**Kick-off memo: reception robot**

Clinics, care homes and office lobbies ask us for a wheeled reception robot with a screen for a face. It greets visitors, reads their cards, talks with them and shows them the way. It has no arms and carries nothing. We plan 100 a year.

- **Size:** at most 450 mm wide, 550 mm deep, 1,400 mm high in any head position, and 35 kg.
- **Face:** our content is made for a 12.1-inch 4:3 touch display. Its centre must be 950 to 1,200 mm above the floor. It must turn 40° to either side, 15° up and 5° down. A 10 N finger press must not rock the robot.
- **Travel:** 0.6 m/s on level floors, 1:12 ramps, bevelled sills up to 10 mm. It stops within 250 mm on the level.
- **Shift:** 8 hours at a mean 60 W, on a 25.6 V supply. Our existing dock charges at 29.2 V and 3 A, through two pads 30 mm apart that meet the robot 27 mm above the floor, within 60 mm of its front edge.
- **Safety:** one press stops it, whatever the software does. Without power it stays put on a ramp, yet one attendant can roll it away. It sees steps down and table tops, and stops when something presses its base with 25 N. Closing gaps between head and body stay at 25 mm or more (ISO 13854). A 60 N push at the top should not overturn it.
- **Surroundings:** indoors, wiped daily. A spilled cup must not reach the power electronics.
- **Service:** battery and electronics are reached with hand tools while it stands on its wheels.
- **Cost:** 5,000 euros for parts and assembly, 30,000 euros for all tooling.

We are a small robot builder with an assembly shop. Regional firms offer us casting, machining, extrusion, printing, rubber and plastics moulding, sheet metal, forming, springs, gears and circuit boards.

**Design reasoning**

**1. What the limits mean as forces**

I plan for 32 kg, or 314 N.
- A 1:12 ramp pulls with 314/12 = 26 N.
- A finger at the top of the screen, 1.18 m up, tips with 10 × 1.18 = 12 N m.
- A 60 N push at 1.2 m tips with 72 N m. This is by far the hardest case, and it sets the wheel layout.

**2. Six wheels, with the driven pair in the middle**

Three wheels always touch the floor, but they tip over a slanting edge. Take the largest allowed base: treads 182 mm out and wheels 240 mm fore and aft. With the weight midway along it, the centre is only 85 mm from that edge, and a 35 kg robot falls at 343 × 0.085/1.2 = 24 N.

I put two driven wheels on the centre line, 308 mm between treads, with two castors ahead and two astern. The robot also turns on the spot. The nearest tipping edge is about 140 mm from the centre, so it falls at 314 × 0.14/1.2 = 37 N. That misses the target. Even at full width, 35 kg and the lowest allowed screen, sideways stability is 343 × 0.182/1.07 = 58 N. I kept a 394 mm body for narrow aisles and report the shortfall. The base must instead take the full 450 × 550 mm, with low ballast up to 35 kg and the screen's centre at 950 mm. For 60 N every tipping edge must then lie at least 60 × 1.07/343 = 187 mm out, beyond those treads and any castor that swivels inward, so slim omni wheels must stand at the corners; how they share the load with the sprung axle and cross sills has to be worked out and tested, the push also with the head raised.

**3. Tyres that keep their grip on a sill**

With six rigid wheels, a sill would lift the driven pair. Both hub motors therefore hang on one axle that slides ±10 mm on four hardened 12 mm posts in long ball bushes.
- Four springs are compressed by 20 mm at 0.84 N/mm, which gives 67 N. The axle's own estimated 6.8 kg adds 67 N, so each tyre presses with 67 N.
- A beam joins the two sides. With separate suspensions the robot would tip over the castors' 175 mm track by 10 mm in 66, or about 9°, before a drive wheel met its stop.

**4. Drive, brakes and battery**

- 140 mm wheels at 95 rpm give 0.70 m/s.
- The ramp needs 26/2 × 0.07 = 0.9 N m per wheel; each motor gives 2 N m continuously.
- Spring-applied 2 N m brakes hold with 2 × 2/0.07 = 57 N. At a friction of 0.5 the tyres carry 67 N.
- Braking takes 0.70²/(2 × 57/32) = 138 mm. A 0.1 s reaction adds 70 mm.
- With the centre of mass estimated at 0.30 m, braking pitches with 17 N m. The castors carry 180 N, and one pair lifts at about 180 × 0.167 = 30 N m.

Hub motors leave the middle free for the 5.9 kg battery. In the torso it would raise the centre of mass by about 95 mm. A 20 Ah pack would last 8.1 hours at 60 W when new, and fall short as it ages. This one has 25 Ah and is 275 mm long. It holds 25.6 × 25 = 640 Wh. Less a twentieth in reserve, that is 10.1 hours at 60 W.

**5. The skirt is the bumper**

A separate bumper strip would miss low and high contacts. The whole base shell floats on eight rubber buffers of 1.8 N/mm and gives 3 mm. A switch stands across each corner, so pushes from ahead and from the side both work it. It opens after 0.8 mm at the lever: 8 × 1.8 × 0.8/cos 45° = 16 N.

**6. A fixed column and a moving head**

A telescoping column would need another drive, moving cables and a taller stance. It isn't needed: with the screen's centre at 1,080 mm, a standing face 1.65 m up and 2 m away lies only 16° above it.

The column is a 50 × 3 mm aluminium tube that also carries the cables. At its lower cable window a 60 N push gives 57 N m on a section modulus of about 2,700 mm³, or 21 MPa. Slit clamps hold the plates, and two keys set the torso square to the wheels.

**7. Pan and tilt**

| | Pan | Tilt |
|---|---|---|
| Finger at the window's edge | 10 × 0.127 = 1.3 N m | 10 × 0.164 = 1.6 N m |
| Joint, continuous / peak | 3 / 4.5 N m | 3 / 4.5 N m |
| Working range | ±45° | 10° down, 20° up |

Both joints use the same bus servo with a 20:60 gear pair, module 1. At the current limit a pinion tooth carries 1,500/10 = 150 N, or about 60 MPa on 8 mm of brass.

A tension spring carries the head's weight: 57 N × 32 mm = 1.8 N m. The head therefore stays put without power.

The pan spindle runs in two 6805 bearings with centres 25 mm apart. A 60 N push at the top loads the upper one with 23.5/0.025 + 60 = 1,000 N.

The back of the head is scooped out, which leaves 25.5 mm to the neck at the lower stop.

**8. What it sees**

A lidar hangs under the torso. Four depth sensors look down, one in each direction; the front one sees the floor from 120 mm to about 1,500 mm ahead of the skirt. Two more look up through the step and find a 720 mm table top from 390 mm before the torso.

**9. Stopping, and moving it when dead**

One contact of the stop button feeds the motor relays and the brake coils, so a press acts without software. A held release button frees both brakes from a small battery of their own, behind the main one. Fed from the main pack, they would stay locked once that has cut out. The main pack fills the small one through a diode and a resistor; its 25.6 × 0.6 = 15 Wh feed the brakes' 14 W for an hour.

**10. Making it at 100 a year**

Injection tools for half-metre shells would use up the tooling budget. Vacuum forming needs one simple tool per shape, and front and rear halves share it: three tools make six halves. The router cuts the openings that differ.

- **Half shells:** 3 mm ABS with 1° draft from the seam and rounded edges, painted. The head shell is formed over a raised tool.
- **Bezel:** routed from ABS plate.
- **Waist and neck covers:** blow-moulded ABS, because their beads and ribs are undercuts in a closed ring.
- **Plates, skirt plates, cheeks, hatch:** laser-cut 6061. Trays and straps are folded 5052.
- **Wheel carriers, clamps, pan housing, tilt arm:** milled 6061. Bearing seats and servo holes that set a gear centre are cut in one holding.
- **Spindle, tilt shaft, spacers, spring seats:** turned.
- **Gears:** hobbed, with 7075 wheels and brass pinions.
- **Hoods, sensor holders, dock block, neck cap, tilt guard:** sintered PA12, without tools.
- **Bought:** hub motors, castors, both batteries, wheel driver, servos, display, camera, sensors, computer, bearings, switches.

**11. Cables**

Motor leads leave through the hollow axles, with a bow for the travel. Power and data run up inside the column. The head's leads pass the spindle's 18 mm bore. Grommets line most holes; the lidar lead's hole and the stop lead's notch still need edging. The hatch leads hang in loops. Ribbed drip hoods lie over the deck's electronics, under the edges of the shell openings; the step plate roofs the rest.

**12. Assembly**

1. Fit castors, battery tray, the brakes' battery, switches, buffers and skirt plates to the chassis.
2. Stand the posts; add the sprung axle, springs and seats.
3. Screw on the deck with the column, which loads the springs.
4. Fit driver, boards and hoods, then the step plate and waist cover.
5. Build the torso frame with the pan unit, and clamp it on the column.
6. Fit neck cover, arm, tilt shaft, tilt guard, cap and head.
7. Close the torso shells and hatch, then the step. Slide in the battery and close the base.

For service, all shell halves slide off level. The battery comes out to the front after the front skirt and its keeper.

**13. Check against the brief**

- **Size:** met; 394 × 480 mm of 450 × 550, 1,200 mm high, 1,230 mm of 1,400 with the head at its upper stop. Turned and nodding, the head reaches 210 mm to one side, 13 mm past the base.
- **Mass:** to be tested; estimated at 32 kg.
- **Screen height and angles:** met with a 12.1-inch 4:3 display; 1,080 mm (950 to 1,200), ±45° (40°), 20° up (15°), 10° down (5°).
- **10 N press:** met; 12 N m against 30 N m.
- **Speed:** met; 0.70 m/s against 0.6.
- **Ramp:** met; 57 N of holding against 26 N.
- **Sills:** to be tested. The lowest parts, the castor forks, clear the floor by 14.5 mm.
- **Stopping:** about 210 mm; to be tested.
- **Shift:** met; 10.1 hours from 25.6 V with a new pack. Worn to four fifths, it still gives 25.6 × 25 × 0.95 × 0.8/60 = 8.1 hours. The dock's 3 A fill it in 25/3 = 8.3 hours.
- **Dock:** met; contacts 30 mm apart, 27 mm up, 45 mm behind the front edge.
- **One-press stop:** to be tested; the button cuts relays and brake coils directly.
- **Rolling it away:** met, also when the main pack has cut out; the brakes' own battery frees them for an hour. There is no handle, so the attendant pushes on the torso. A 1:12 ramp takes 26 N plus rolling drag; pushed 0.75 m up, the robot rocks from 30/0.75 = 40 N.
- **Steps and tables:** to be tested. The waist hides about 60° of the lidar's sweep, and low objects on the diagonals are left to the bumper.
- **Contact at 25 N:** about 16 N plus the switch's own force; to be tested. The 3 mm do not cushion a full-speed blow, so the sensors must slow the robot first. Towards ground they don't see, such as the diagonals, the controller must let it creep at 0.05 m/s at most. It then strikes with 32 × 0.05²/2 = 0.04 J, against 7.8 J at full speed. When the switch opens, the skirt has 3 − 0.8/cos 45° = 1.9 mm left, and a 0.1 s reaction would take 5 mm. The motors must therefore start to brake within 0.02 s: that takes 0.05 × 0.02 = 1.0 mm, and braking 0.05²/(2 × 57/32) = 0.7 mm more. A contact test must still confirm that speed and this reaction.
- **Head gap:** not yet shown; 25.5 mm behind the head, 25.1 mm under its arm and 25.4 mm above it leave no room for the tolerances of formed and sintered parts. The cheeks' stop slots must end 2° sooner at both ends, which adds about 60 × tan 2° = 2.1 mm under the arm and 1.6 mm above it. Behind the head the gap is the same at every tilt, so the scoop must become 2 mm deeper. If the neck cap's slot ended 35 mm above the tilt axis, the guard's foot would come within about 2 mm of its edge at the upper stop, and could nip a fingertip. The slot therefore runs over the dome to 14 mm before the axis, and the guard reaches back far enough to close it from behind at every tilt.
- **60 N push:** missed; it falls at about 37 N, and from 30/1.2 = 25 N it already rocks on its sprung axle.
- **Spill:** to be tested. The robot is drained, not sealed. Water in the neck could follow the leads down the column to the power board, so the spindle's bore needs a sealed grommet.
- **Daily wiping:** to be tested; paint and ABS must withstand the clinics' disinfectants.
- **Cards:** not shown. The reader sits 334 mm up, so visitors must stoop; it has to move up behind the torso's front.
- **Service:** met; with shells and hoods off, the battery slides out forwards, and a hex key reaches the screws of boards and driver, some through 12 mm holes in the step plate.
- **Cost:** not costed. Shared forming tools, laser-cut plates, tool-free sintered parts and one servo type for both joints serve it. Parts and assembly must still be priced against 5,000 euros, and all tools, with four for forming and two for blowing, against 30,000.

**14. It still tips too easily**

The model that follows doesn't have the full-size base with ballast and omni wheels yet, nor the changes named above for head gap, spindle bore, card reader and cable edging. These hold up its release, and so does the contact test at creeping speed.

design.py (build123d, millimetres) builds the pieces and their assembly, and ends with product, the parts list, where each made piece names the folder of its shop programs. Its other words: bodies: what moves as one, the first standing still; joins: how the copies of a body hold; joints: a tree, each at 0 in the pose drawn; holds_by: the pair that keeps a setting, or hand, or load; flexible: thin and springy; stops: copies that meet at the end of a range; couples: gears, screws, belts and cables; rolls: how it runs on the floor; springs: their two ends; cables: drawn only; order: each copy with the way it comes from, and how far; show: about six seconds of the product at work; along: threaded on before the wire is fixed; yearly: how many are made in a year; spec: the ratings, loads, sizes and flows of such a product; drives: what moves each axis. Part 1 of 4:

FILE: design.py
"""1: a wheeled reception robot with a screen for a face. It faces -y; its own left is +x."""
import math
from functools import cache

from build123d import *


# ---- Outside ----
HEIGHT = 1200
SKIRT_Z, BASE_TOP, STEP_TOP, TORSO_Z, TORSO_TOP, HEAD_Z = 30, 272, 420, 525, 869, 961
BASE_W, STEP_W, TORSO_W, HEAD_W = 394, 308, 270, 296
BASE_D, STEP_D, TORSO_D, HEAD_D = 480, 300, 220, 55  # depths
BASE_R, BASE_BEVEL, STEP_R, STEP_TOP_R, TORSO_R, HEAD_R = 14, 36, 37, 21, 26, 20
WALL = 3  # of the formed shells
DRAFT = 1  # the sides lean in from the seam between front and rear half
BASE_FORM = (BASE_W, BASE_D, BASE_TOP - SKIRT_Z, BASE_R, BASE_R, BASE_BEVEL)
STEP_Z = BASE_TOP + 1.5  # the base's halves float under the step, and slide out from under it
STEP_FORM = (STEP_W, STEP_D, STEP_TOP - STEP_Z, STEP_R, STEP_TOP_R, 0)
TORSO_FORM = (TORSO_W, TORSO_D, TORSO_TOP - TORSO_Z, TORSO_R, TORSO_R, 0)
RIB_D, RIB_ROOT_D = 103, 89
WAIST_COLLAR, WAIST_PITCH, WAIST_RIBS = 21, 20.7, 4
NECK_COLLAR, NECK_PITCH, NECK_RIBS = 23.6, 22.7, 2
WAIST_TOP, NECK_TOP = 531, 965  # inside the torso and behind the head
COVER_WALL, BEAD_D, BEAD_H, COVER_PLAY = 2, 98, 6, 0.4  # a bead traps each ribbed cover under its shell
COLLAR_FOOT_R = 2.5
WINDOW_W, WINDOW_H, WINDOW_R = 254, 196, 4
CAMERA_D, CAMERA_DROP = 7, 7.5
MIC_PITCH, MIC_NOTCH_D, MIC_NOTCH = 10, 10, 1
TONGUE_W, TONGUE_PROUD = 224, 0.7  # the screen plate's foot, under the bezel
LIDAR_X, LIDAR_D, LIDAR_Z = -80, 71, 494
LIDAR_Y = -62
TRACK, TYRE_W, HUB_W, HUB_CLEAR = 308, 38, 55, 16
WHEEL_D = 140
CASTOR_TRACK, CASTOR_D, CASTOR_W, FORK_W, FORK_CLEAR = 175, 50, 26, 37, 14.5
CONTACT_PITCH, CONTACT_D, CONTACT_Z = 30, 6, 27

# ---- Threads and stock ----
PITCH = {2.5: 0.45, 3: 0.5, 4: 0.7, 5: 0.8, 6: 1}  # ISO 261 coarse
CLEAR = {2.5: 2.9, 3: 3.4, 4: 4.5, 5: 5.5, 6: 6.6}  # ISO 273 medium
THICK, PLATE, SHEET, BEND_R, PCB = 5, 3, 2, 2, 1.6
LEAD_IN = 0.5
CLINCH_HOLE = 5.4  # for an M4 self-clinching nut
TIE_HOLE, TIE_PITCH, TIE_OFF = 5, 12, 19  # for cable ties
SUNK_HEAD, COUNTERSINK = 6.7, 6.8  # ISO 10642 M3

# ---- Running gear ----
AXLE_Z = WHEEL_D / 2
CHASSIS_W, CHASSIS_D, CHASSIS_Z = 360, 446, 70  # the skirt has room to give all round
CHASSIS_TOP = CHASSIS_Z + THICK
WHEEL_GAP_X, WHEEL_GAP_W, NOSE_GAP_X, NOSE_GAP_W = 123.5, 150, 66, 48
CASTOR_BASE, CASTOR_TRAIL, CASTOR_PLATE, CASTOR_HOLES, CASTOR_PLATE_T = 370, 18, 60, 48, 3
AXLE_D, AXLE_AF, AXLE_END = 15, 12, 88
GUIDE_X, GUIDE_PITCH, GUIDE_D, TRAVEL = 106, 80, 12, 10  # hardened shaft, h6
BUSH_D, BUSH_L, BUSH_LEDGE, BUSH_LEDGE_BORE = 21, 57, 3, 14  # linear ball bush 12 x 21 x 57, in an H7 bore
WASHER_D, WASHER_T = 20, 3
CARRIER_W, CARRIER_L, CARRIER_H, NOSE_L, CLAMP_GAP = 30, 110, 48, 40, 0.3
CARRIER_Z = CHASSIS_TOP + WASHER_T + TRAVEL
CARRIER_TOP, BUSH_Z = CARRIER_Z + CARRIER_H, CARRIER_Z + BUSH_LEDGE
CAP_HOLES = (16, 27)
BEAM_L, BEAM_W, BEAM_T, BEAM_HEAD_HOLE = 246, 48, 8, 10  # the axle caps are cut from the same plate
POST_D, POST_L, POST_THREAD = 16, 140, 15
DECK_Z = CHASSIS_TOP + POST_L
DECK_TOP = DECK_Z + THICK
SEAT_D, SEAT_FLANGE, SEAT_T, SEAT_BORE = 20, 28, 3, 12.2
SEAT_Z = BUSH_Z + BUSH_L + TRAVEL + WASHER_T
SPRING_D, SPRING_WIRE, SPRING_COILS, SPRING_FREE = 26, 1.8, 9, 96  # 0.84 N/mm, 17 N as fitted: each tyre presses with 67 N, the castors carry over half of the weight
SPRING_L = DECK_Z - SEAT_T - CARRIER_TOP

# ---- Bumper: the base's shell floats on rubber buffers, and works a switch at each corner ----
SKIRT_TRAVEL = 3  # each way, until a skirt plate meets the post that passes through it; downward, until its striker meets the chassis
BUFFER_D, BUFFER_H, BUFFER_END, BUFFER_STUD = 10, 15, 1, 10  # 1.8 N/mm in shear, eight of them
SKIRT_PLATE_Z, SKIRT_PLATE_X, SKIRT_PLATE_Y = CHASSIS_TOP + BUFFER_H, (132, 188), (82, 204)
BUFFER_AT, STRIKER_AT, STRIKER_D, STRIKER_L = [(150, 93), (150, 192)], (150, 166), 8, BUFFER_H - SKIRT_TRAVEL
BUMP, BUMP_HOLES, BUMP_TAB, BUMP_TABS = (27.8, 15.9, 10.3), (22.2, 10.3), (8, 0.5, 4.8), (-9, 4.5, -1.5)  # V3 microswitch; common, opening and closing tab
LEVER, LEVER_AT, LEVER_FACE, LEVER_REACH = (50, 0.5, 4.4), (-11.5, 8.2), 0.9, 47
LEVER_REST = 4.4  # degrees; each lever is bent at assembly to switch 0.8 further in, which a push of 17 N on the skirt reaches

# ---- Inside the base ----
DECK_W, DECK_D, STEP_PLATE_W, STEP_PLATE_D, ACCESS_D = 330, 330, 292, 220, 12
STEP_PLATE_Z = DECK_TOP + POST_L
STEP_PLATE_TOP = STEP_PLATE_Z + PLATE
BATTERY = (130, 275, 120)
RESERVE_AT, RESERVE, RESERVE_HOLES, RESERVE_FOOT = (14, 163), (62, 34, 58), 73, 3  # the brakes' own battery, behind the main one
STRAP_Y, STRAP_W, STRAP_SPAN, STRAP_HOLES, TRAY_LIP, BATTERY_PLAY = 75, 25, 176, 160, 9, 1
KEEPER_W, KEEPER_H, KEEPER_HOLES = 172, 22, 156
BATTERY_END = BATTERY[1] / 2 + BATTERY_PLAY
PAD_L, PAD_W, PAD_T, PAD_GAP = 110, 20, 4, 3  # foam, squeezed by a quarter on battery and display
PANEL_X, PANEL_Y, PANEL_W, PANEL_FOOT, PANEL_H, PANEL_HOLES, PANEL_HOLE_IN = -75, BASE_D / 2 - 14, 70, 28, 65, 40, 20
SWITCH_X, SWITCH_HOLE, SOCKET_X, SOCKET_HOLE, SOCKET_UP = -14, 20, 17, 12.2, 43
PANEL_WINDOW = (62, 34, 6)
DOCK_Y, DOCK_W, DOCK_D, DOCK_HOLES, DOCK_WALL, DOCK_FLOOR, DOCK_EAR, DOCK_EAR_T = 45 - BASE_D / 2, 48, 22, 34, 2, 4, 16, 6
CONTACT_H, CONTACT_STUD, COLLAR_AF, COLLAR_H = 8, 16, 12, 4  # the hexagon collar lies above the skirt's edge
DOCK_WASHER = (12, 4.3, 1)  # ISO 7093 M4
DOCK_NOTCH, DOCK_LEAD_X, DOCK_TIE_Y, DOCK_HOLE_AT = (8, 12), -34, -155, (-78, -48)
CLIFF_SPAN, CLIFF_HOLES, CORNER_HOLE_AT = (312, 428), 37, (126, 142)
CLIP_X, CLIP_D, CLIP_W, CLIP_T, CLIP_REACH, CLIP_END = (105, 0, -105), 3, 10, 1.2, 9.5, 14.5  # nylon P-clips under the deck
DRIVER_Y, DRIVER, DRIVER_HOLES = -113, (150, 97, 31), (142, 60)
POWER_AT, POWER_BOARD, CONTROL_AT, CONTROL_BOARD = (0, 107), (168, 110), (130, 0), (56, 120)
BOARD_EDGE, BOARD_HOLE, STANDOFF_L, POWER_POST_X = 4, 3.2, 8, 11  # a further post stands in each row of sockets
BOARD_Z = DECK_TOP + STANDOFF_L
# each socket: x and y on its board
POWER_SOCKETS = {"battery": (60, 55), "switch": (-58, 48), "charger": (-36, 48), "dock": (-10, 48), "motors": (-84, 18),
                 "right brake": (-72, -48), "stop": (-58, -48), "computer": (-44, -48), "display": (-32, -48), "amplifier": (-22, -48),
                 "tilt": (6, -48), "pan": (22, -48), "control": (48, -48), "left brake": (72, -48), "release": (27, 48), "reserve": (42, 48)}
CONTROL_SOCKETS = {"power": (0, 52), "can": (-22, -22), "depth": (-22, -3), "computer": (-22, 16), "reader": (22, 16),
                   "corner 1": (22, -1), "corner 2": (7, -52), "corner 3": (22, -22), "corner 4": (-7, -52)}
MOTOR_HOLE_AT, SENSOR_HOLE_AT, DECK_HOLE_D, LEAD_HOLE_D = (74, -28), (130, -80), 22, 18  # each grommet passes its leads' plugs
BASE_OPENING = (250, 236, 20)
HOOD_H, HOOD_WALL, HOOD_FALL, HOOD_OUTLET, HOOD_R = 5.5, 2, 2, 40, 5  # drip hoods; their fall is in degrees
HOOD_RIBS, HOOD_RIB_PITCH, HOOD_GUTTER = 4, 36, 16
POWER_HOOD_W, POWER_HOOD_Y = (172, 216), (70, 104, 192)  # it is narrow between the posts
CONTROL_HOOD_W, CONTROL_HOOD_Y = 140, (96, 168)
POWER_EAR_Y, CONTROL_EAR_Y, HOOD_EAR, HOOD_POST_L, HOOD_STUD = 152, 156, 14, 40, 8
HOOD_Z = DECK_TOP + HOOD_POST_L
STEP_LEAD_AT = (70, 0)
BLOCK_L, BLOCK_W, BLOCK_H, INSERT_HOLE = 30, 16, 12, {3: 4, 4: 5.6}
BRACKET_L, BRACKET_W, BRACKET_H, BRACKET_HOLES, BRACKET_HOLE_IN, BRACKET_THREAD = 24, 20, 10, 14, 14, 12
BASE_BRACKET_Y, STEP_BRACKET_Y, FLOOR_BRACKET_Y, TOP_BRACKET_Y = (95, 190), 85, 18, 70  # from the seam
STEP_WALL_PLAY = 0.4  # the step's wall comes out of its tool up to this much thicker
STRIP_W, STRIP_T, STRIP_SEAT, STRIP_SEAT_R, GLUE_LINE = 24, 2, 12.5, 4, 0.1
BASE_STRIP, STEP_STRIP, TORSO_STRIP = (63, 225), (4, 84), (26, 245)  # above each shell's lower edge, clear of the brackets
READER_Z, READER = 334, (110, 60, 12)
READER_Y = WALL + PAD_T - STEP_D / 2

# ---- Column and torso ----
COLUMN_D, COLUMN_WALL = 50, 3
COLUMN_BORE = COLUMN_D - 2 * COLUMN_WALL
COLUMN_WINDOW, COLUMN_WINDOW_Z = (26, 50), (275, 722)
CLAMP_D, CLAMP_H, CLAMP_PCD, CLAMP_PLAY, CLAMP_FLAT, CLAMP_EAR, CLAMP_SLIT, PINCH_Y = 96, 15, 80, 0.1, 34, 36, 4, -41
FLOOR_Z, FLOOR_W, FLOOR_D, FLOOR_R = 535, 258, 212, 23
FLOOR_TOP = FLOOR_Z + PLATE
TOP_PLATE_Z = 773
PAN_Z = TOP_PLATE_Z + PLATE
CLAMP_Z = [DECK_TOP, STEP_PLATE_TOP, FLOOR_TOP, TOP_PLATE_Z - CLAMP_H]
KEY_D, KEY_TIP, KEY_L, KEY_SLOT = 4, 3, 25, 8  # dog point of an ISO 4028 M6 set screw
KEY_Z = [z + CLAMP_H / 2 for z in (DECK_TOP, FLOOR_TOP)]
TRAY_Y, TRAY_W, TRAY_FLANGE, TRAY_HOLES, TRAY_HOLE_IN, TRAY_WINDOW = 51, 124, 22, 70, 13, (60, 60, 10)
VESA, VESA_Z = 75, 626  # VESA MIS-D 75, M4
COMPUTER, ROUTER, AMPLIFIER = (115, 110, 36), (90, 56, 24), (90, 46, 22)
LIDAR_PCD, LIDAR_BASE_H, LIDAR_LEAD = 48, 11, (-102, -62)
DEPTH_Y, DEPTH_Z, DEPTH_LEAN = 86, 531, 50  # the lenses; their axes lean out from the vertical
SIDE_DEPTH_X, UPWARD_Y, UPWARD_Z, UPWARD_LEAN = 96, 100, 411, 30  # two more look down to the sides, and two up through the step's top
STAND_Y, STAND_ARCH, PANE, PANE_Y = 98, (29, 24), (26, 22, 4.5), 106
DEPTH_BODY, DEPTH_EARS, DEPTH_HOLES, DEPTH_WINDOW = (24, 13, 8), (36, 7, 1.5), 30, (42, 22, 2)
MOUNT_FLANGE, MOUNT_HOLES, MOUNT_H, MOUNT_PLAY, MOUNT_WAY = (62, 24, 3), 52, 14, 0.5, 9
SPEAKER_AT, SPEAKER_W, SPEAKER_HOLES, SPEAKER_GRILLE = (92, 58), 52, 42, 44
VENT_AT, VENT_D, VENT_W, VENT_PITCH = (92, -62), 56, 4, 8
TOP_LEAD_AT, STOP_LEAD_X, STOP_LEAD_NOTCH = (62, 36), -45, (20, 56, 6)
HATCH_W, HATCH_H, HATCH_R, HATCH_Z, HATCH_GAP, HATCH_HOLES = 150, 250, 10, 697, 0.5, (134, 214)
FAN_Z, FAN_W, FAN_T, FAN_HOLES, FAN_BORE = 735, 60, 15, 50, 57
STOP_Z, STOP_HOLE = 796, 22.3  # IEC 60947-5-1 panel hole
RELEASE_X, RELEASE_Z, RELEASE_HOLE = 45, 752, 16.2  # the brake release, under the thumb of whoever pushes the robot

# ---- Pan and tilt ----
MODULE, WHEEL_TEETH, PINION_TEETH, GEAR_W, BACKLASH = 1, 60, 20, 8, 0.08
CENTRES, RATIO = MODULE * (WHEEL_TEETH + PINION_TEETH) / 2, WHEEL_TEETH / PINION_TEETH
PAN_RANGE, TILT_RANGE, PAN_OVERRUN, TILT_OVERRUN = (-45, 45), (-10, 20), 5, 3
TILT_STOPS = (TILT_RANGE[0] - TILT_OVERRUN, TILT_RANGE[1] + TILT_OVERRUN)
SERVO_L, SERVO_W, SERVO_UP, SERVO_DOWN, SERVO_AXIS = 40.4, 20, 10, 26.7, 10.1  # standard 40 x 20 servo case
SERVO_EARS, SERVO_EAR_T, SERVO_HOLES = 54.5, 2.5, (49.5, 10)
SERVO_MID = SERVO_L / 2 - SERVO_AXIS
SERVO_BOSS, SERVO_BOSS_DOWN, LEAD_GROOVE = (3, 6, 4), 22, (7.5, 10)  # its lead leaves the end face under the output
SPLINE_D, SPLINE_ROOT, SPLINE_TEETH, SPLINE_DEPTH, PINION_LIFT = 6, 5.4, 25, 3.4, 12  # 25-tooth servo spline
PAN_BEARING, TILT_BEARING = (25, 37, 7), (10, 19, 5)  # 6805 and F6800
SPINDLE_D, SHANK_D, CHEEK_BORE = PAN_BEARING[0] + 0.01, PAN_BEARING[0] - 0.01, TILT_BEARING[1] - 0.01  # k6, h6 and N7
HOUSING_W, HOUSING_FLANGE, HOUSING_H, HOUSING_D, HOUSING_R, HOUSING_FLOOR, HOUSING_HOLE = 76, 8, 36, 54, 20, 4, 34
PILLAR_L, PILLAR_W, SERVO_GAP = 10, 22, 0.9
HOUSING_TOP = PAN_Z + HOUSING_H
SPACER_L, SPACER_BORE, SPACER_PLAY = HOUSING_H - HOUSING_FLOOR - 2 * PAN_BEARING[2], 33, 0.2
INNER_SPACER_BORE, INNER_SPACER_COLLAR, INNER_SPACER_END = PAN_BEARING[0] + SPACER_PLAY, SPACER_BORE - 2 * SPACER_PLAY, 4
BEARING_CAP_W, BEARING_CAP_PCD = 41, 46
TILT_PIN_D, TILT_PIN_R, CROSS_PIN_D, PIN_PLAY = 4, 17, 3, 1
PAN_PIN_D, PAN_PIN_R, PAN_PIN_L, PAN_PIN_IN = 5, 23.5, 30, 13  # hardened: 750 MPa when a hand turns the head against it with 15 N m
PAN_PIN_HOLE = PAN_PIN_D - 0.03
PAN_WHEEL_Z, PAN_WHEEL_BORE, PAN_WHEEL_PCD = HOUSING_TOP + PINION_LIFT, 30, 39
YOKE_Z = PAN_WHEEL_Z + GEAR_W
SPINDLE_BORE, SPINDLE_SHOULDER, SPINDLE_HEAD_D, SPINDLE_HEAD_H, YOKE_W, SLIP = 18, 28.5, 48, 24, 30, 0.04
PAN_GROOVE, TILT_GROOVE = (23.9, 1.3), (9.6, 1.1)  # DIN 471, 25 and 10
TILT_Z = 1015
CHEEK_FOOT, CHEEK_R, CHEEK_FLAT, CHEEK_HOLES, CHEEK_TIE_Y, CHEEK_TIE_Z = 40, 25, 24, (26, 12), 16, 920
DOWEL_D, DOWEL_SEAT = 4, 3.98
CHEEK_X = YOKE_W / 2 + THICK
BEARING_FLANGE_D, BEARING_FLANGE_T = 21, 1
TILT_GEAR_X = YOKE_W / 2 - SERVO_EAR_T + PINION_LIFT
TILT_HUB_D, TILT_HUB_L, TILT_BOSS_D, SHAFT_TAIL = 20, 8, 12.8, 3
SHIM_D, SHIM_T = 16, 0.5  # DIN 988, chosen from 0.1 to 1 to suit the cheeks' thickness
ARM_W, ARM_H, ARM_TAIL, ARM_SLOT, ARM_SLOT_Y, ARM_HOLES = 29, 24, 38, 13, -10, (21, 14)
TAIL_SLOT_Y, BALANCE_R, BALANCE_PIN_L, TIE_SEAT = 20.5, 32, 28, 4
BALANCE_D, BALANCE_WIRE, BALANCE_COILS, BALANCE_FREE = 12, 1.4, 26, 59  # 1.26 N/mm, 57 N as fitted: 1.8 N m, which is the head's weight
GUARD_W, GUARD_ANGLE, GUARD_PLAY, GUARD_FOOT, GUARD_SCREW_Y, GUARD_THREAD = 25, 94, 1, (-72, -45), -62, 7
CAP_Z, CAP_SLOT_W, CAP_SLOT_UP, CAP_SLOT_END, CAP_BOSS_D, CAP_SEAT, CAP_M, CAP_COUNTERBORE = NECK_TOP + 1.5, 31, 52, 14, 9, 4, 2.5, 5.4  # the slot ends that far before the tilt axis: 25 stay open above the guard's foot

# ---- Inside the head ----
HEAD_H, HEAD_Y = HEIGHT - HEAD_Z, -114
HEAD_MID = HEAD_Z + HEAD_H / 2
TILT_DROP = HEAD_MID - TILT_Z
BEZEL_T, BEZEL_LIP, BEZEL_RIM, BEZEL_PLAY, GASKET_T = 20, 2.5, 3, 0.5, 1
DISPLAY, DISPLAY_PLAY = (261, 204, 8), 1
PLATE_IN = BEZEL_LIP + GASKET_T + DISPLAY[2] + PAD_GAP
HEAD_WALL = BEZEL_T - PLATE_IN - PLATE
ARM_REACH = -HEAD_Y - PLATE_IN - PLATE
HEAD_HOLES = (277, 85)
HUMP_W, HUMP_H, HUMP_R, HUMP_SLOPE, HUMP_EDGE, HUMP_ROOT, SCOOP_EDGE = 250, 195, 36, 20, 10, 2.5, 6
FINGER_GAP = 25.5  # between head and neck, at the lower stop: ISO 13854 asks 25
SCOOP_R = RIB_D / 2 + FINGER_GAP
CAMERA_BOARD, CAMERA_IN, CAMERA_HOLES = (40, 8), 8, 30
MIC_BOARD, MIC_IN, MIC_HOLES, MIC_HOLE, MIC_T, MIC_SOCKET_X, PILOT_D = (88, 10), 12.75, 80, 2.5, 1, 30, 1.7
MIC_GASKET, MIC_DUCT = (24, 12, 5), (5.5, 8)  # foam; the head shell presses it in by a quarter
TAPPING_L, PILOT_DEPTH, SOUND_HOLE_D, SOUND_HOLE_IN, INSERT_DEPTH = 6.5, 6.2, 2, 15.5, 8.5
CAMERA_UP = HEAD_H / 2 - CAMERA_DROP
MIC_UP = HEAD_H / 2 - BEZEL_RIM - BEZEL_PLAY - MIC_BOARD[1] / 2
VIDEO_UP, VIDEO_BOARD, VIDEO_HOLES = 28, (100, 56), (92, 48)
SCREEN_PAD_X, PLATE_WINDOW_X, PLATE_WINDOW, PLATE_NOTCH, FLEX_SLOT, FLEX_UP = 120, 82, (48, 170, 12), (96, 34), (50, 10), -22
HEAD_TIE_UP = -39

LOW, HIGH = (Align.CENTER, Align.CENTER, Align.MIN), (Align.CENTER, Align.CENTER, Align.MAX)
CUT = Mode.SUBTRACT
UP, DOWN, LEFT, RIGHT, BACK, FRONT = (0, 0, 1), (0, 0, -1), (1, 0, 0), (-1, 0, 0), (0, 1, 0), (0, -1, 0)
SIDES = (1, -1)


def tan(degrees):
    return math.tan(math.radians(degrees))


def polar(r, degrees):
    return r * math.cos(math.radians(degrees)), r * math.sin(math.radians(degrees))


def grid(w, h, x=0, y=0):
    """The corners of a rectangle about x, y."""
    return [(x + a * w / 2, y + b * h / 2) for a in SIDES for b in SIDES]


def ring(pcd, x=0, y=0):
    """Four places on a pitch circle, between the axes."""
    return [(x + u, y + v) for u, v in (polar(pcd / 2, 45 + 90 * k) for k in range(4))]


def at(x, y, z, way=UP):
    """A place whose z points that way."""
    return Plane((x, y, z), x_dir=BACK if way[0] else LEFT, z_dir=way).location


def in_corners(z, thickness):
    """Places for a flat piece drawn in the corner +x, +y: it is turned round or over for the others."""
    return [Pos(0, 0, z + thickness / 2) * turn * Pos(0, 0, -thickness / 2) for turn in (Rot(0, 0, 0), Rot(180, 0, 0), Rot(0, 180, 0), Rot(0, 0, 180))]


def four_times(*places):
    """Each place of the corner +x, +y, in all four corners."""
    return [(a * x, b * y) for a in SIDES for b in SIDES for x, y in places]


def board_holes(size, x=0, y=0):
    return grid(size[0] - 2 * BOARD_EDGE, size[1] - 2 * BOARD_EDGE, x, y)


def on_wall(form, y, z):
    """Places on the inside of a shell's four side walls, y from the seam; their x points out through the wall."""
    x = form[0] / 2 - WALL - y * tan(DRAFT)
    return [Pos(s * x, k * y, z) * Rot(0, 0, 90 * (1 - s) + s * k * DRAFT) for s in SIDES for k in SIDES]


def bracket_holes(places):
    return [tuple((p * Pos(-BRACKET_HOLE_IN, s * BRACKET_HOLES / 2)).position)[:2] for p in places for s in SIDES]


def through_bracket(places, wall):
    """Where the screws that go into the brackets' faces enter a wall of that thickness."""
    return [p * at(wall, 0, BRACKET_H / 2, LEFT) for p in places]


# ---- Hole patterns ----
CASTOR_AT = grid(CASTOR_TRACK, CASTOR_BASE)
CASTOR_XY = [p for x, y in CASTOR_AT for p in grid(CASTOR_HOLES, CASTOR_HOLES, x, y)]
GUIDE_XY = grid(2 * GUIDE_X, GUIDE_PITCH)
DECK_POST_XY, STEP_POST_XY = grid(300, 240), grid(190, 180)
BUFFER_XY, STRIKER_XY = four_times(*BUFFER_AT), four_times(STRIKER_AT)
LEVER_TOUCH = (Pos(*LEVER_AT) * Rot(0, 0, LEVER_REST) * Pos(LEVER_REACH, LEVER_FACE + STRIKER_D / 2)).position
BUMP_AT = Pos(*STRIKER_AT) * Rot(0, 0, -45) * Pos(-LEVER_TOUCH)  # across the corner, so that a push from ahead and one from the side both press it
BUMP_HOLE_XY = [(s * BUMP_HOLES[0] / 2, -s * BUMP_HOLES[1] / 2) for s in SIDES]
BUMP_XY = four_times(*[tuple((BUMP_AT * Pos(x, y)).position)[:2] for x, y in BUMP_HOLE_XY])
STRAP_XY = grid(STRAP_HOLES, 2 * STRAP_Y)
PANEL_XY = [(PANEL_X + s * PANEL_HOLES / 2, PANEL_Y - PANEL_HOLE_IN) for s in SIDES]
PANEL_RELIEF_AT = ((CASTOR_HOLES - CASTOR_TRACK) / 2 - PANEL_X, (CASTOR_HOLES + CASTOR_BASE) / 2 - PANEL_Y)
DOCK_XY = [(0, DOCK_Y + s * DOCK_HOLES / 2) for s in SIDES]
RESERVE_XY = [(RESERVE_AT[0] + s * RESERVE_HOLES / 2, RESERVE_AT[1]) for s in SIDES]
CLIFF_AT = grid(*CLIFF_SPAN)
CLIFF_XY = [(x + s * CLIFF_HOLES / 2, y) for x, y in CLIFF_AT for s in SIDES]
CHASSIS_LEAD_XY = four_times(CORNER_HOLE_AT) + [DOCK_HOLE_AT]
DECK_LEAD_XY = [(s * MOTOR_HOLE_AT[0], MOTOR_HOLE_AT[1]) for s in SIDES] + [(SENSOR_HOLE_AT[0], s * SENSOR_HOLE_AT[1]) for s in SIDES]
DOCK_TIE_XY = [(DOCK_LEAD_X + s * TIE_PITCH / 2, DOCK_TIE_Y) for s in SIDES]
DECK_TIE_XY = [(x, y + math.copysign(TIE_OFF, y)) for x, y in DECK_LEAD_XY]
CLIP_XY = [(x, s * (CORNER_HOLE_AT[1] - CLIP_REACH)) for s in SIDES for x in CLIP_X]
HOOD_XY = grid(POWER_HOOD_W[1] + HOOD_EAR, 2 * POWER_EAR_Y) + [(CONTROL_EAR_Y, s * (CONTROL_HOOD_W + HOOD_EAR) / 2) for s in SIDES]
DRIVER_XY = grid(*DRIVER_HOLES, 0, DRIVER_Y)
POWER_XY = board_holes(POWER_BOARD) + [(s * POWER_POST_X, s * (POWER_BOARD[1] / 2 - BOARD_EDGE)) for s in SIDES]
STANDOFF_XY = [(POWER_AT[0] + x, POWER_AT[1] + y) for x, y in POWER_XY] + board_holes(CONTROL_BOARD, *CONTROL_AT)
ACCESS_XY = [(x, y) for x, y in DRIVER_XY + STANDOFF_XY if abs(x) < STEP_PLATE_W / 2 and abs(y) < STEP_PLATE_D / 2]
CLAMP_XY = ring(CLAMP_PCD)[:3]  # none in the jaw under the pinch screw's head, which must be free to close
TRAY_XY = grid(TRAY_HOLES, 2 * (TRAY_Y + TRAY_HOLE_IN))
LIDAR_XY = ring(LIDAR_PCD, LIDAR_X, LIDAR_Y)
SPEAKER_XY = [p for s in SIDES for p in grid(SPEAKER_HOLES, SPEAKER_HOLES, s * SPEAKER_AT[0], SPEAKER_AT[1])]
MOUNT_XY, STAND_XY = grid(MOUNT_HOLES, 2 * DEPTH_Y) + grid(2 * SIDE_DEPTH_X, MOUNT_HOLES), grid(MOUNT_HOLES, 2 * STAND_Y)
BASE_BRACKETS = [p for y in BASE_BRACKET_Y for p in on_wall(BASE_FORM, y, SKIRT_PLATE_Z - BRACKET_H)]
KEEPER_BRACKETS = [Pos(s * KEEPER_HOLES / 2, -BATTERY_END, CHASSIS_TOP) * Rot(0, 0, -90) for s in SIDES]
STEP_SEATS = on_wall(STEP_FORM, STEP_BRACKET_Y, STEP_PLATE_TOP)
STEP_BRACKETS = [p * Pos(-STEP_WALL_PLAY, 0) for p in STEP_SEATS]
FLOOR_BRACKETS, TOP_BRACKETS = on_wall(TORSO_FORM, FLOOR_BRACKET_Y, FLOOR_TOP), on_wall(TORSO_FORM, TOP_BRACKET_Y, PAN_Z)
BASE_FIXINGS, STEP_FIXINGS, TORSO_FIXINGS = (  # in a front half's own frame
    [Pos(0, 0, -z) * p for p in through_bracket(places, WALL) if p.position.Y < 0]
    for z, places in ((SKIRT_Z, BASE_BRACKETS), (STEP_Z, STEP_SEATS), (TORSO_Z, FLOOR_BRACKETS + TOP_BRACKETS)))
CAP_XY = grid(*CAP_HOLES)
AXLE_SCREW_XY, BEAM_SCREW_XY = ([(s * GUIDE_X + x, y) for s in SIDES for x, y in CAP_XY if k * x * y > 0] for k in SIDES)
SERVO_XY = grid(*SERVO_HOLES, SERVO_MID)
PAN_SERVO_XY = [(CENTRES + x, y) for x, y in SERVO_XY]
PAN_WHEEL_XY = [(0, s * PAN_WHEEL_PCD / 2) for s in SIDES]
PAN_KEY_XY = [polar(math.hypot(x, y), math.degrees(math.atan2(y, x)) + math.copysign(PAN_RANGE[1] + PAN_OVERRUN, y)) for x, y in PAN_SERVO_XY if x < CENTRES]
CHEEK_XY = grid(*CHEEK_HOLES, 0, SPINDLE_HEAD_H / 2)
DOWEL_XY, CHEEK_TIE_AT = [(s * CHEEK_HOLES[0] / 2, SPINDLE_HEAD_H / 2) for s in SIDES], (CHEEK_TIE_Y, CHEEK_TIE_Z - YOKE_Z)
GUARD_XY = [(s * ARM_HOLES[0] / 2, GUARD_SCREW_Y) for s in SIDES]
CHEEK_SERVO_XY = [(y, TILT_Z - YOKE_Z - CENTRES - x) for x, y in SERVO_XY]
HEAD_XY = [(s * HEAD_HOLES[0] / 2, k * HEAD_HOLES[1]) for s in SIDES for k in (-1, 0, 1)]
ARM_XY, VIDEO_XY = grid(*ARM_HOLES, 0, -TILT_DROP), grid(*VIDEO_HOLES, 0, VIDEO_UP)
CAMERA_XY, MIC_XY = [(s * CAMERA_HOLES / 2, CAMERA_UP) for s in SIDES], [(s * MIC_HOLES / 2, MIC_UP) for s in SIDES]
CHASSIS_TAPS = {5: CASTOR_XY, 4: STRAP_XY + PANEL_XY + DOCK_XY + BUFFER_XY + RESERVE_XY, 3: CLIFF_XY + BUMP_XY}
DECK_TAPS = {4: DRIVER_XY + CLIP_XY + HOOD_XY, 3: STANDOFF_XY}
STEP_PLATE_TAPS = {3: STAND_XY}
FLOOR_TAPS = {3: SPEAKER_XY + MOUNT_XY}
CHEEK_TAPS = {4: CHEEK_SERVO_XY}


# ---- Features that many pieces share ----
def holes(d, places):
    """In a sketch: a hole at each place."""
    with Locations(*places):
        Circle(d / 2, mode=CUT)


def window(size, *places):
    """In a sketch: a window (width, height, corner radius) at each place."""
    with Locations(*places or [(0, 0)]):
        RectangleRounded(*size, mode=CUT)


def grille(d, x, y):
    """In a sketch: slots that fill a circle, too narrow for a finger."""
    rows = int(d // VENT_PITCH)
    for k in range(rows):
        off = (k - (rows - 1) / 2) * VENT_PITCH
        with Locations((x, y + off)):
            SlotOverall(round(math.sqrt(d * d - 4 * off * off)), VENT_W, mode=CUT)


def tapped(m, depth, places):
    """In a part: a blind thread at each place, its core drilled three pitches deeper."""
    with Locations(*places):
        Cylinder(m / 2, depth, align=HIGH, mode=CUT)
        Cylinder((m - PITCH[m]) / 2, depth + 3 * PITCH[m], align=HIGH, mode=CUT)


def lead_in(d, places):
    """In a part: a chamfer on the mouth of a bore."""
    with Locations(*places):
        Cone(d / 2 - LEAD_IN, d / 2 + LEAD_IN, 2 * LEAD_IN, align=HIGH, mode=CUT)


def turned(*profile):
    """A solid of revolution about z, from its corners (diameter, z)."""
    with BuildPart() as part:
        with BuildSketch(Plane.XZ):
            Polygon(*[(d / 2, z) for d, z in profile], align=None)
        revolve(axis=Axis.Z)
    return part.part


def gear_outline(teeth):
    """Involute teeth, 20 degrees, the first on +x."""
    pitch_r = MODULE * teeth / 2
    base_r, root_r, tip_r = pitch_r * math.cos(math.radians(20)), pitch_r - 1.25 * MODULE, pitch_r + MODULE

    def roll(r):
        angle = math.acos(min(base_r / r, 1))
        return math.degrees(math.tan(angle) - angle)

    def half(r):
        return 90 / teeth - math.degrees(BACKLASH / 2 / pitch_r) + roll(pitch_r) - roll(r)

    flank = (root_r, pitch_r - 0.6 * MODULE, pitch_r, pitch_r + MODULE / 2, tip_r)
    with BuildSketch() as outline:
        with BuildLine():
            for k in range(teeth):
                mid, following = 360 * k / teeth, 360 * (k + 1) / teeth
                rise, fall = ([polar(r, mid + s * half(r)) for r in flank] for s in (-1, 1))
                Spline(*rise)
                Line(rise[-1], fall[-1])
                Spline(*fall)
                Line(fall[0], polar(root_r, following - half(root_r)))
        make_face()
    return outline.sketch


def spline_points(play=0):
    return [polar(((SPLINE_ROOT if k % 2 else SPLINE_D) - play) / 2, 180 * k / SPLINE_TEETH) for k in range(2 * SPLINE_TEETH)]


def stop_slot(centre, r, pin, low, high):
    """In a sketch: an arc in which a pin can move between two angles."""
    spare = math.degrees(PIN_PLAY / 2 / r)
    with BuildLine(mode=Mode.PRIVATE) as path:
        CenterArc(centre, r, low + spare, high - low - 2 * spare)
    SlotArc(path.line.edge(), pin + PIN_PLAY, mode=CUT)


# ---- Shells and covers ----
@cache
def half_skin(form, inset=0, past=0, low=0):
    """The front half of a shell as a solid, its seam on y = 0; it may run on past the seam and below its lower edge."""
    width, depth, height, upright_r, top_r, bevel = form
    seam, face = width / 2 - inset + past * tan(DRAFT), width / 2 - inset - (depth / 2 - inset) * tan(DRAFT)
    with BuildPart() as skin:
        with BuildSketch(Plane.XY.offset(-low)):
            Polygon((-seam, past), (-face, inset - depth / 2), (face, inset - depth / 2), (seam, past), align=None)
        extrude(amount=height - inset + low)
        if bevel:
            chamfer(skin.edges().group_by(Axis.Z)[-1].sort_by(Axis.Y)[0], bevel - inset * (2 - math.sqrt(2)))
        if upright_r != top_r:
            fillet(skin.edges().filter_by(Axis.Z).group_by(Axis.Y)[0], upright_r - inset)
            edges = skin.edges().group_by(Axis.Z)[-1]
        else:
            edges = skin.edges()
        fillet([e for e in edges if e.center().Y < past - 1 and e.center().Z > 1 - low], top_r - inset)
    return skin.part


def half_shell(form, strip, fixings, top_opening, wall_window=None, wall_window_at=None, pane=False):
    with BuildPart() as shell:
        add(half_skin(form))
        add(half_skin(form, WALL, 1, 1), mode=CUT)
        with BuildSketch(Plane.XZ):  # flat seats for the seam strips
            with Locations((0, sum(strip) / 2)):
                RectangleRounded(form[0] - 2 * WALL, strip[1] - strip[0] + 2 * STRIP_SEAT_R, STRIP_SEAT_R)
        extrude(amount=STRIP_SEAT, mode=CUT)
        with BuildSketch(Plane.XY.offset(form[2])):
            if isinstance(top_opening, tuple):
                RectangleRounded(*top_opening)
            else:
                Circle(top_opening / 2)
            if pane:  # over an upward depth sensor
                with Locations((0, -PANE_Y)):
                    RectangleRounded(*PANE)
        extrude(amount=-WALL - 1, mode=CUT)
        with Locations(*fixings):  # flush screws in the side walls
            CounterSinkHole(CLEAR[3] / 2, COUNTERSINK / 2, WALL + 1, 90)
        if wall_window:
            with BuildSketch(Plane.XZ.offset(form[1] / 2)):
                with Locations(wall_window_at):
                    RectangleRounded(*wall_window)
            extrude(amount=-WALL - 1, mode=CUT)
    return shell.part


COVER_HOLE = RIB_ROOT_D + COVER_PLAY
PANEL_WINDOW_AT = (-PANEL_X, CHASSIS_TOP + SOCKET_UP - SKIRT_Z)
HATCH_WINDOW, HATCH_WINDOW_AT = (HATCH_W, HATCH_H, HATCH_R), (0, HATCH_Z - TORSO_Z)


def make_base_front_shell():
    return half_shell(BASE_FORM, BASE_STRIP, BASE_FIXINGS, BASE_OPENING)


def make_base_rear_shell():
    return half_shell(BASE_FORM, BASE_STRIP, BASE_FIXINGS, BASE_OPENING, PANEL_WINDOW, PANEL_WINDOW_AT)


def make_step_shell():
    return half_shell(STEP_FORM, STEP_STRIP, STEP_FIXINGS, COVER_HOLE, pane=True)


def make_sensor_pane():  # passes infrared; bonded flush in the step's top
    with BuildPart() as pane:
        with BuildSketch():
            RectangleRounded(PANE[0] - 2 * GLUE_LINE, PANE[1] - 2 * GLUE_LINE, PANE[2] - GLUE_LINE)
        extrude(amount=WALL)
    return pane.part


def make_torso_front_shell():
    return half_shell(TORSO_FORM, TORSO_STRIP, TORSO_FIXINGS, COVER_HOLE)


def make_torso_rear_shell():
    return half_shell(TORSO_FORM, TORSO_STRIP, TORSO_FIXINGS, COVER_HOLE, HATCH_WINDOW, HATCH_WINDOW_AT)


def seam_strip(span):  # laps the seam on the inside
    with BuildPart() as strip:
        with BuildSketch():
            RectangleRounded(STRIP_W, span[1] - span[0], 2)
        extrude(amount=STRIP_T)
    return strip.part


def make_base_seam_strip():
    return seam_strip(BASE_STRIP)


def make_step_seam_strip():
    return seam_strip(STEP_STRIP)


def make_torso_seam_strip():
    return seam_strip(TORSO_STRIP)


def make_bracket():  # screwed on a plate; a shell's wall or the battery keeper is screwed to its face, x = 0
    with BuildPart() as bracket:
        Box(BRACKET_W, BRACKET_L, BRACKET_H, align=(Align.MAX, Align.CENTER, Align.MIN))
        with Locations(*bracket_holes([Pos()])):
            Hole(1.5)
        tapped(3, BRACKET_THREAD, through_bracket([Pos()], 0))
    return bracket.part


def make_shell_block():  # bonded behind the hatch's opening while the hatch is screwed to it, which places it
    with BuildPart() as block:
        with Locations((BLOCK_L / 2 - BLOCK_W / 2, 0)):
            Box(BLOCK_L, BLOCK_W, BLOCK_H, align=LOW)
        Hole(INSERT_HOLE[4] / 2)
    return block.part


COVER_FOOT = -WALL - COVER_PLAY - BEAD_H - 3
COVER_WASTE = 12  # blown beyond each end, and trimmed
WAIST_FORM = (WAIST_COLLAR, WAIST_PITCH, WAIST_RIBS, WAIST_TOP - STEP_TOP, False)
NECK_FORM = (NECK_COLLAR, NECK_PITCH, NECK_RIBS, NECK_TOP - TORSO_TOP, True)


def cover_section(form):
    """The outline of a ribbed cover through its axis, with the waste at both ends."""
    collar, pitch, ribs, height, top_collar = form
    foot = (Align.CENTER, Align.MIN)
    with BuildSketch() as section:
        body = Rectangle(RIB_D, collar, align=foot)
        fillet(section.vertices().group_by(Axis.Y)[-1], pitch / 2)
        fillet(section.vertices().group_by(Axis.Y)[0], COLLAR_FOOT_R)
        with Locations((0, COVER_FOOT - COVER_WASTE)):
            Rectangle(RIB_ROOT_D, height - COVER_FOOT + 2 * COVER_WASTE, align=foot)
        with Locations((0, -WALL - COVER_PLAY - BEAD_H / 2)):
            SlotOverall(BEAD_D, BEAD_H)
        with Locations(*[(0, collar + (k + 0.5) * pitch) for k in range(ribs)]):
            SlotOverall(RIB_D, pitch)
        if top_collar:
            with Locations((0, collar + ribs * pitch)):
                RectangleRounded(RIB_D, height - collar - ribs * pitch + COVER_WASTE + 4, pitch / 2, align=foot)
    return section.sketch


def ribbed_cover(form):
    outline = cover_section(form)
    with BuildPart() as cover:
        with BuildSketch(Plane.XZ):
            add(outline)
            add(offset(outline, -COVER_WALL, mode=Mode.PRIVATE), mode=CUT)
            with Locations((0, COVER_FOOT)):
                Rectangle(RIB_D, form[3] - COVER_FOOT, align=(Align.MIN, Align.MIN), mode=Mode.INTERSECT)
        revolve(axis=Axis.Z)
    return cover.part


def make_waist_cover():
    return ribbed_cover(WAIST_FORM)


def make_neck_cover():
    return ribbed_cover(NECK_FORM)


def make_hatch():  # aluminium, with the top plate close behind it: it takes the blow on the stop button
    with BuildPart() as hatch:
        with BuildSketch():
            RectangleRounded(HATCH_W - 2 * HATCH_GAP, HATCH_H - 2 * HATCH_GAP, HATCH_R - HATCH_GAP)
            holes(CLEAR[4], grid(*HATCH_HOLES) + grid(FAN_HOLES, FAN_HOLES, 0, FAN_Z - HATCH_Z))
            holes(STOP_HOLE, [(0, STOP_Z - HATCH_Z)])
            holes(RELEASE_HOLE, [(-RELEASE_X, RELEASE_Z - HATCH_Z)])
            grille(VENT_D, 0, FAN_Z - HATCH_Z)
        extrude(amount=WALL)
    return hatch.part


def make_neck_cap():  # turns with the head; its centre is where the pan and tilt axes cross
    r, skirt = RIB_D / 2, TILT_Z - CAP_Z
    bosses = [(s * (CHEEK_X - THICK / 2), 0, CHEEK_FLAT) for s in SIDES]
    with BuildPart() as cap:
        with BuildSketch(Plane.XZ):
            Circle(r)
            Circle(r - COVER_WALL, mode=CUT)
            Rectangle(r, r, align=(Align.MIN, Align.MIN), mode=Mode.INTERSECT)
            with Locations((r, 0)):
                Rectangle(COVER_WALL, skirt, align=(Align.MAX, Align.MAX))
        revolve(axis=Axis.Z)
        with BuildPart():
            with Locations(*bosses):
                Cylinder(CAP_BOSS_D / 2, r, align=LOW)
            Sphere(r - COVER_WALL / 2, mode=Mode.INTERSECT)
        with BuildPart():  # a web on each side of the slot keeps fingers from the gears
            with BuildSketch(Plane.XZ.offset(CHEEK_R + 1)) as webs:
                with Locations((0, -skirt)):
                    Rectangle(CAP_SLOT_W + 2 * COVER_WALL, skirt + CAP_SLOT_UP - 1, align=(Align.CENTER, Align.MIN))
            Sphere(r - COVER_WALL / 2)
            Cylinder(r - COVER_WALL / 2, skirt, align=HIGH)
            extrude(webs.sketch, amount=r, mode=Mode.INTERSECT)
        with Locations(*bosses):
            Cylinder(CLEAR[CAP_M] / 2, r, align=LOW, mode=CUT)
            with Locations((0, 0, CAP_SEAT)):
                Cylinder(CAP_COUNTERBORE / 2, r, align=LOW, mode=CUT)
        with BuildSketch(Plane.XZ.offset(CAP_SLOT_END)):  # slot for the tilt arm
            with Locations((0, CAP_SLOT_UP)):
                RectangleRounded(CAP_SLOT_W, 2 * r, 1, align=(Align.CENTER, Align.MAX))
        extrude(amount=r, mode=CUT)
    return cap.part


def make_tilt_guard():  # rides on the arm, and shuts the neck cap's slot above it; its centre is on the tilt axis
    r = RIB_D / 2 - COVER_WALL - GUARD_PLAY
    with BuildPart() as guard:
        Sphere(r, rotation=(0, 90, 0))
        Sphere(r - 2 * COVER_WALL, rotation=(0, 90, 0), mode=CUT)  # thick, as it stands out far from its foot
        with BuildSketch(Plane.YZ):
            Polygon((0, 0), polar(2 * r, 180 - GUARD_ANGLE), (-2 * r, 0), align=None)
        extrude(amount=GUARD_W / 2, both=True, mode=Mode.INTERSECT)
        split(bisect_by=Plane.XY.offset(ARM_H / 2))
        with BuildSketch(Plane.XY.offset(ARM_H / 2)):
            with Locations((0, sum(GUARD_FOOT) / 2)):
                RectangleRounded(ARM_W, GUARD_FOOT[1] - GUARD_FOOT[0], 2)
            holes(CLEAR[3], GUARD_XY)
        extrude(amount=PLATE)
    return guard.part


# ---- Head: x across, y up, z = 0 the front face ----
REBATE, TONGUE_GAP = (HEAD_W - 2 * BEZEL_RIM, HEAD_H - 2 * BEZEL_RIM, HEAD_R - BEZEL_RIM), TONGUE_W + 2 * BEZEL_PLAY
DISPLAY_ROOM = (DISPLAY[0] + 2 * DISPLAY_PLAY, DISPLAY[1] + 2 * DISPLAY_PLAY, 3)
SEATS, SEAT_H = ((CAMERA_BOARD[0] + 4, CAMERA_IN), (MIC_BOARD[0] + 4, MIC_IN)), 20  # width and depth

def make_bezel():
    with BuildPart() as bezel:
        with BuildSketch():
            RectangleRounded(HEAD_W, HEAD_H, HEAD_R)
            window((WINDOW_W, WINDOW_H, WINDOW_R))
            holes(CAMERA_D, [(0, CAMERA_UP)])
            holes(MIC_NOTCH_D, [(s * MIC_PITCH / 2, HEAD_H / 2 + MIC_NOTCH_D / 2 - MIC_NOTCH) for s in SIDES])
        extrude(amount=-BEZEL_T)
        with BuildSketch(Plane.XY.offset(-BEZEL_LIP)):  # room for the display
            RectangleRounded(*DISPLAY_ROOM)
        extrude(amount=-BEZEL_T, mode=CUT)
        for width, depth in SEATS:  # seats of camera and microphones
            with BuildSketch(Plane.XY.offset(-depth)):
                with Locations((0, REBATE[1] / 2)):
                    RectangleRounded(width, SEAT_H, 3, align=(Align.CENTER, Align.MAX))
            extrude(amount=-BEZEL_T, mode=CUT)
        with BuildSketch(Plane.XY.offset(-PLATE_IN)):  # rebate for the screen plate and the shell
            RectangleRounded(*REBATE)
            with Locations((0, -HEAD_H / 2)):
                Rectangle(TONGUE_GAP, 4 * BEZEL_RIM)
        extrude(amount=-BEZEL_T, mode=CUT)
        with Locations(*[at(x, y, -PLATE_IN, DOWN) for x, y in HEAD_XY]):
            Cylinder(INSERT_HOLE[3] / 2, INSERT_DEPTH, align=HIGH, mode=CUT)
        with Locations(*[at(x, y, -depth, DOWN) for places, depth in ((CAMERA_XY, CAMERA_IN), (MIC_XY, MIC_IN)) for x, y in places]):
            Cylinder(PILOT_D / 2, PILOT_DEPTH, align=HIGH, mode=CUT)
        with Locations(*[at(s * MIC_PITCH / 2, HEAD_H / 2, -SOUND_HOLE_IN, BACK) for s in SIDES]):  # sound holes
            Cylinder(SOUND_HOLE_D / 2, BEZEL_RIM + 1, align=HIGH, mode=CUT)
    return bezel.part


@cache
def head_form(inset=0, margin=10):
    """The back of the head as a solid on a slab, with a scoop for the neck."""
    flange = -BEZEL_T + inset
    grow = -inset / math.cos(math.radians(HUMP_SLOPE)) + inset * tan(HUMP_SLOPE)
    with BuildPart() as form:
        with BuildSketch(Plane.XY.offset(flange)):
            RectangleRounded(HUMP_W + 2 * grow, HUMP_H + 2 * grow, HUMP_R + grow)
        extrude(amount=HEAD_D - BEZEL_T, dir=DOWN, taper=HUMP_SLOPE)
        fillet(form.faces().sort_by(Axis.Z)[0].edges(), HUMP_EDGE - inset)
        with BuildPart(mode=CUT):  # the neck, as it stands when the head has nodded to its stop
            with BuildSketch(Plane(Pos(0, -TILT_DROP, HEAD_Y) * Rot(TILT_STOPS[0], 0, 0))):
                with Locations((0, SCOOP_R + inset)):
                    SlotOverall(4 * SCOOP_R, 2 * (SCOOP_R + inset), rotation=90, align=(Align.MAX, Align.CENTER))
                split(bisect_by=Plane.YZ)
            revolve(axis=Axis((0, -TILT_DROP, HEAD_Y), (0, *polar(1, TILT_STOPS[0]))))
        scoop = [f for f in form.faces() if f.geom_type != GeomType.PLANE and abs(f.center().X) < 1 and f.center().Y < 0]
        fillet([e for f in scoop for e in f.edges() if sum(e in g.edges() for g in scoop) == 1], SCOOP_EDGE - inset)
        with Locations((0, 0, flange)):
            Box(HEAD_W + 2 * margin, HEAD_H + 2 * margin, 10, align=LOW)
        fillet([e for e in form.edges() if abs(e.center().Z - flange) < 0.01 and abs(e.center().X) < HUMP_W / 2 + 1 and abs(e.center().Y) < HUMP_H / 2 + 1], HUMP_ROOT + inset)
    return form.part


HEAD_FLANGE = (HEAD_W - 2 * BEZEL_RIM - 2 * BEZEL_PLAY, HEAD_H - 2 * BEZEL_RIM - 2 * BEZEL_PLAY, HEAD_R - BEZEL_RIM - BEZEL_PLAY)
ARM_WINDOW = (ARM_W + 4, ARM_H + 4, 3)


def make_head_shell():
    with BuildPart() as shell:
        add(head_form())
        add(head_form(HEAD_WALL, 20), mode=CUT)
        with BuildSketch():
            RectangleRounded(*HEAD_FLANGE)
            holes(CLEAR[3], HEAD_XY)
            window(ARM_WINDOW, (0, -TILT_DROP))
        extrude(amount=-2 * HEAD_D, mode=Mode.INTERSECT)
    return shell.part


def make_screen_plate():
    with BuildPart() as plate:
        with BuildSketch():
            RectangleRounded(*HEAD_FLANGE)
            with Locations((0, -HEAD_H / 2 - TONGUE_PROUD)):
                RectangleRounded(TONGUE_W, 20, 2, align=(Align.CENTER, Align.MIN))
            window((PLATE_NOTCH[0], 2 * PLATE_NOTCH[1], 6), (0, HEAD_FLANGE[1] / 2))
            window(PLATE_WINDOW, *[(s * PLATE_WINDOW_X, 0) for s in SIDES])
            window((*FLEX_SLOT, 4), (0, FLEX_UP))
            holes(CLEAR[3], HEAD_XY + VIDEO_XY)
            holes(CLEAR[4], ARM_XY)
            holes(TIE_HOLE, [(s * TIE_PITCH / 2, HEAD_TIE_UP) for s in SIDES])
        extrude(amount=PLATE)
    return plate.part


def make_screen_gasket():  # foam tape
    with BuildPart() as gasket:
        with BuildSketch():
            RectangleRounded(*DISPLAY[:2], 2)
            window((WINDOW_W, WINDOW_H, WINDOW_R))
        extrude(amount=GASKET_T)
    return gasket.part


def make_microphone_gasket():  # ducts each microphone to its sound hole; y = 0 lies against the bezel's rim
    top = (Align.CENTER, Align.MAX)
    with BuildPart() as gasket:
        with BuildSketch():
            Rectangle(*MIC_GASKET[:2], align=top)
            with GridLocations(MIC_PITCH, 0, 2, 1):
                Rectangle(*MIC_DUCT, align=top, mode=CUT)
        extrude(amount=MIC_GASKET[2])
    return gasket.part


def make_foam_pad():  # presses on the battery and on the display, and carries the card reader
    with BuildPart() as pad:
        with BuildSketch():
            RectangleRounded(PAD_L, PAD_W, 3)
        extrude(amount=PAD_T)
    return pad.part


# ---- Frame ----
def make_chassis():
    with BuildPart() as chassis:
        with BuildSketch():
            RectangleRounded(CHASSIS_W, CHASSIS_D, 12)
            for x, width in ((WHEEL_GAP_X, WHEEL_GAP_W), (NOSE_GAP_X, NOSE_GAP_W)):
                window((CHASSIS_W - 2 * x, width, 6), *[(s * CHASSIS_W / 2, 0) for s in SIDES])
            holes(CLEAR[6], GUIDE_XY + DECK_POST_XY)
            holes(CLEAR[3], bracket_holes(KEEPER_BRACKETS))
            holes(LEAD_HOLE_D, CHASSIS_LEAD_XY)
            holes(TIE_HOLE, DOCK_TIE_XY)
            for m, places in CHASSIS_TAPS.items():
                holes(m, places)
        extrude(amount=THICK)
    return chassis.part


def make_skirt_plate():  # stands on two buffers, and carries two of the skirt's brackets and the striker
    (x0, x1), (y0, y1) = SKIRT_PLATE_X, SKIRT_PLATE_Y
    with BuildPart() as plate:
        with BuildSketch():
            with Locations((x0, y0)):
                RectangleRounded(x1 - x0, y1 - y0, 4, align=Align.MIN)
            holes(POST_D + 2 * SKIRT_TRAVEL, DECK_POST_XY[:1])
            holes(CLEAR[4], BUFFER_AT + [STRIKER_AT])
            holes(CLEAR[3], bracket_holes(BASE_BRACKETS[::4]))
        extrude(amount=PLATE)
    return plate.part


def make_deck():
    with BuildPart() as deck:
        with BuildSketch():
            RectangleRounded(DECK_W, DECK_D, 20)
            holes(CLEAR[6], GUIDE_XY + DECK_POST_XY + STEP_POST_XY + CLAMP_XY)
            holes(DECK_HOLE_D, DECK_LEAD_XY)
            holes(TIE_HOLE, DECK_TIE_XY)
            for m, places in DECK_TAPS.items():
                holes(m, places)
        extrude(amount=THICK)
    return deck.part


def make_step_plate():  # carries the step's brackets
    with BuildPart() as plate:
        with BuildSketch():
            RectangleRounded(STEP_PLATE_W, STEP_PLATE_D, 15)
            holes(CLEAR[6], STEP_POST_XY + CLAMP_XY)
            holes(CLEAR[3], bracket_holes(STEP_BRACKETS))
            holes(ACCESS_D, ACCESS_XY)  # a driver reaches the screws of the boards and the wheel driver; plugs keep drips out
            holes(COLUMN_D + 1, [(0, 0)])
            holes(LEAD_HOLE_D, [STEP_LEAD_AT])
            holes(3, STEP_PLATE_TAPS[3])
        extrude(amount=PLATE)
    return plate.part


def drip_hood(plan, ear_y):
    """A rimmed tray with two ears, whose underside is z = 0. Its floor falls along y to an outlet in the far edge."""
    size = plan.bounding_box()
    floor = Plane(Pos(0, size.min.Y, PLATE) * Rot(-HOOD_FALL, 0, 0))
    with BuildPart() as hood:
        extrude(plan, amount=HOOD_H, both=True)
        split(bisect_by=floor.offset(-HOOD_WALL))
        with BuildSketch():
            with Locations((0, ear_y)):
                SlotOverall(size.size.X + 2 * HOOD_EAR, HOOD_EAR)
            holes(CLEAR[4], [(s * (size.size.X + HOOD_EAR) / 2, ear_y) for s in SIDES])
        extrude(amount=PLATE)
        with BuildPart(mode=CUT):
            with BuildSketch():
                add(offset(plan, -HOOD_WALL, mode=Mode.PRIVATE))
                with Locations((0, size.max.Y)):
                    Rectangle(HOOD_OUTLET, 4 * HOOD_WALL)
                with Locations((0, size.max.Y - HOOD_GUTTER)):  # ribs keep the floor flat
                    with GridLocations(HOOD_RIB_PITCH, 0, HOOD_RIBS, 1):
                        Rectangle(HOOD_WALL, size.size.Y, align=(Align.CENTER, Align.MAX), mode=CUT)
            extrude(amount=HOOD_H, both=True)
            split(bisect_by=floor)
    return hood.part


def make_power_hood():  # one over the power board, one over the wheel driver: what runs in under the step drains past the deck's edge
    *starts, end = POWER_HOOD_Y
    with BuildSketch() as plan:
        for width, start in zip(POWER_HOOD_W, starts):
            with Locations((0, start)):
                RectangleRounded(width, end - start, HOOD_R, align=(Align.CENTER, Align.MIN))
    return drip_hood(plan.sketch, POWER_EAR_Y)


def make_controller_hood():  # under the base's seam; its y points to the robot's left
    start, end = CONTROL_HOOD_Y
    with BuildSketch() as plan:
        with Locations((0, start)):
            RectangleRounded(CONTROL_HOOD_W, end - start, HOOD_R, align=(Align.CENTER, Align.MIN))
    return drip_hood(plan.sketch, CONTROL_EAR_Y)


def tapped_post(d):
    with BuildPart() as post:
        Cylinder(d / 2, POST_L, align=LOW)
        chamfer(post.edges().filter_by(GeomType.CIRCLE), LEAD_IN)
        tapped(6, POST_THREAD, [at(0, 0, POST_L), at(0, 0, 0, DOWN)])
    return post.part
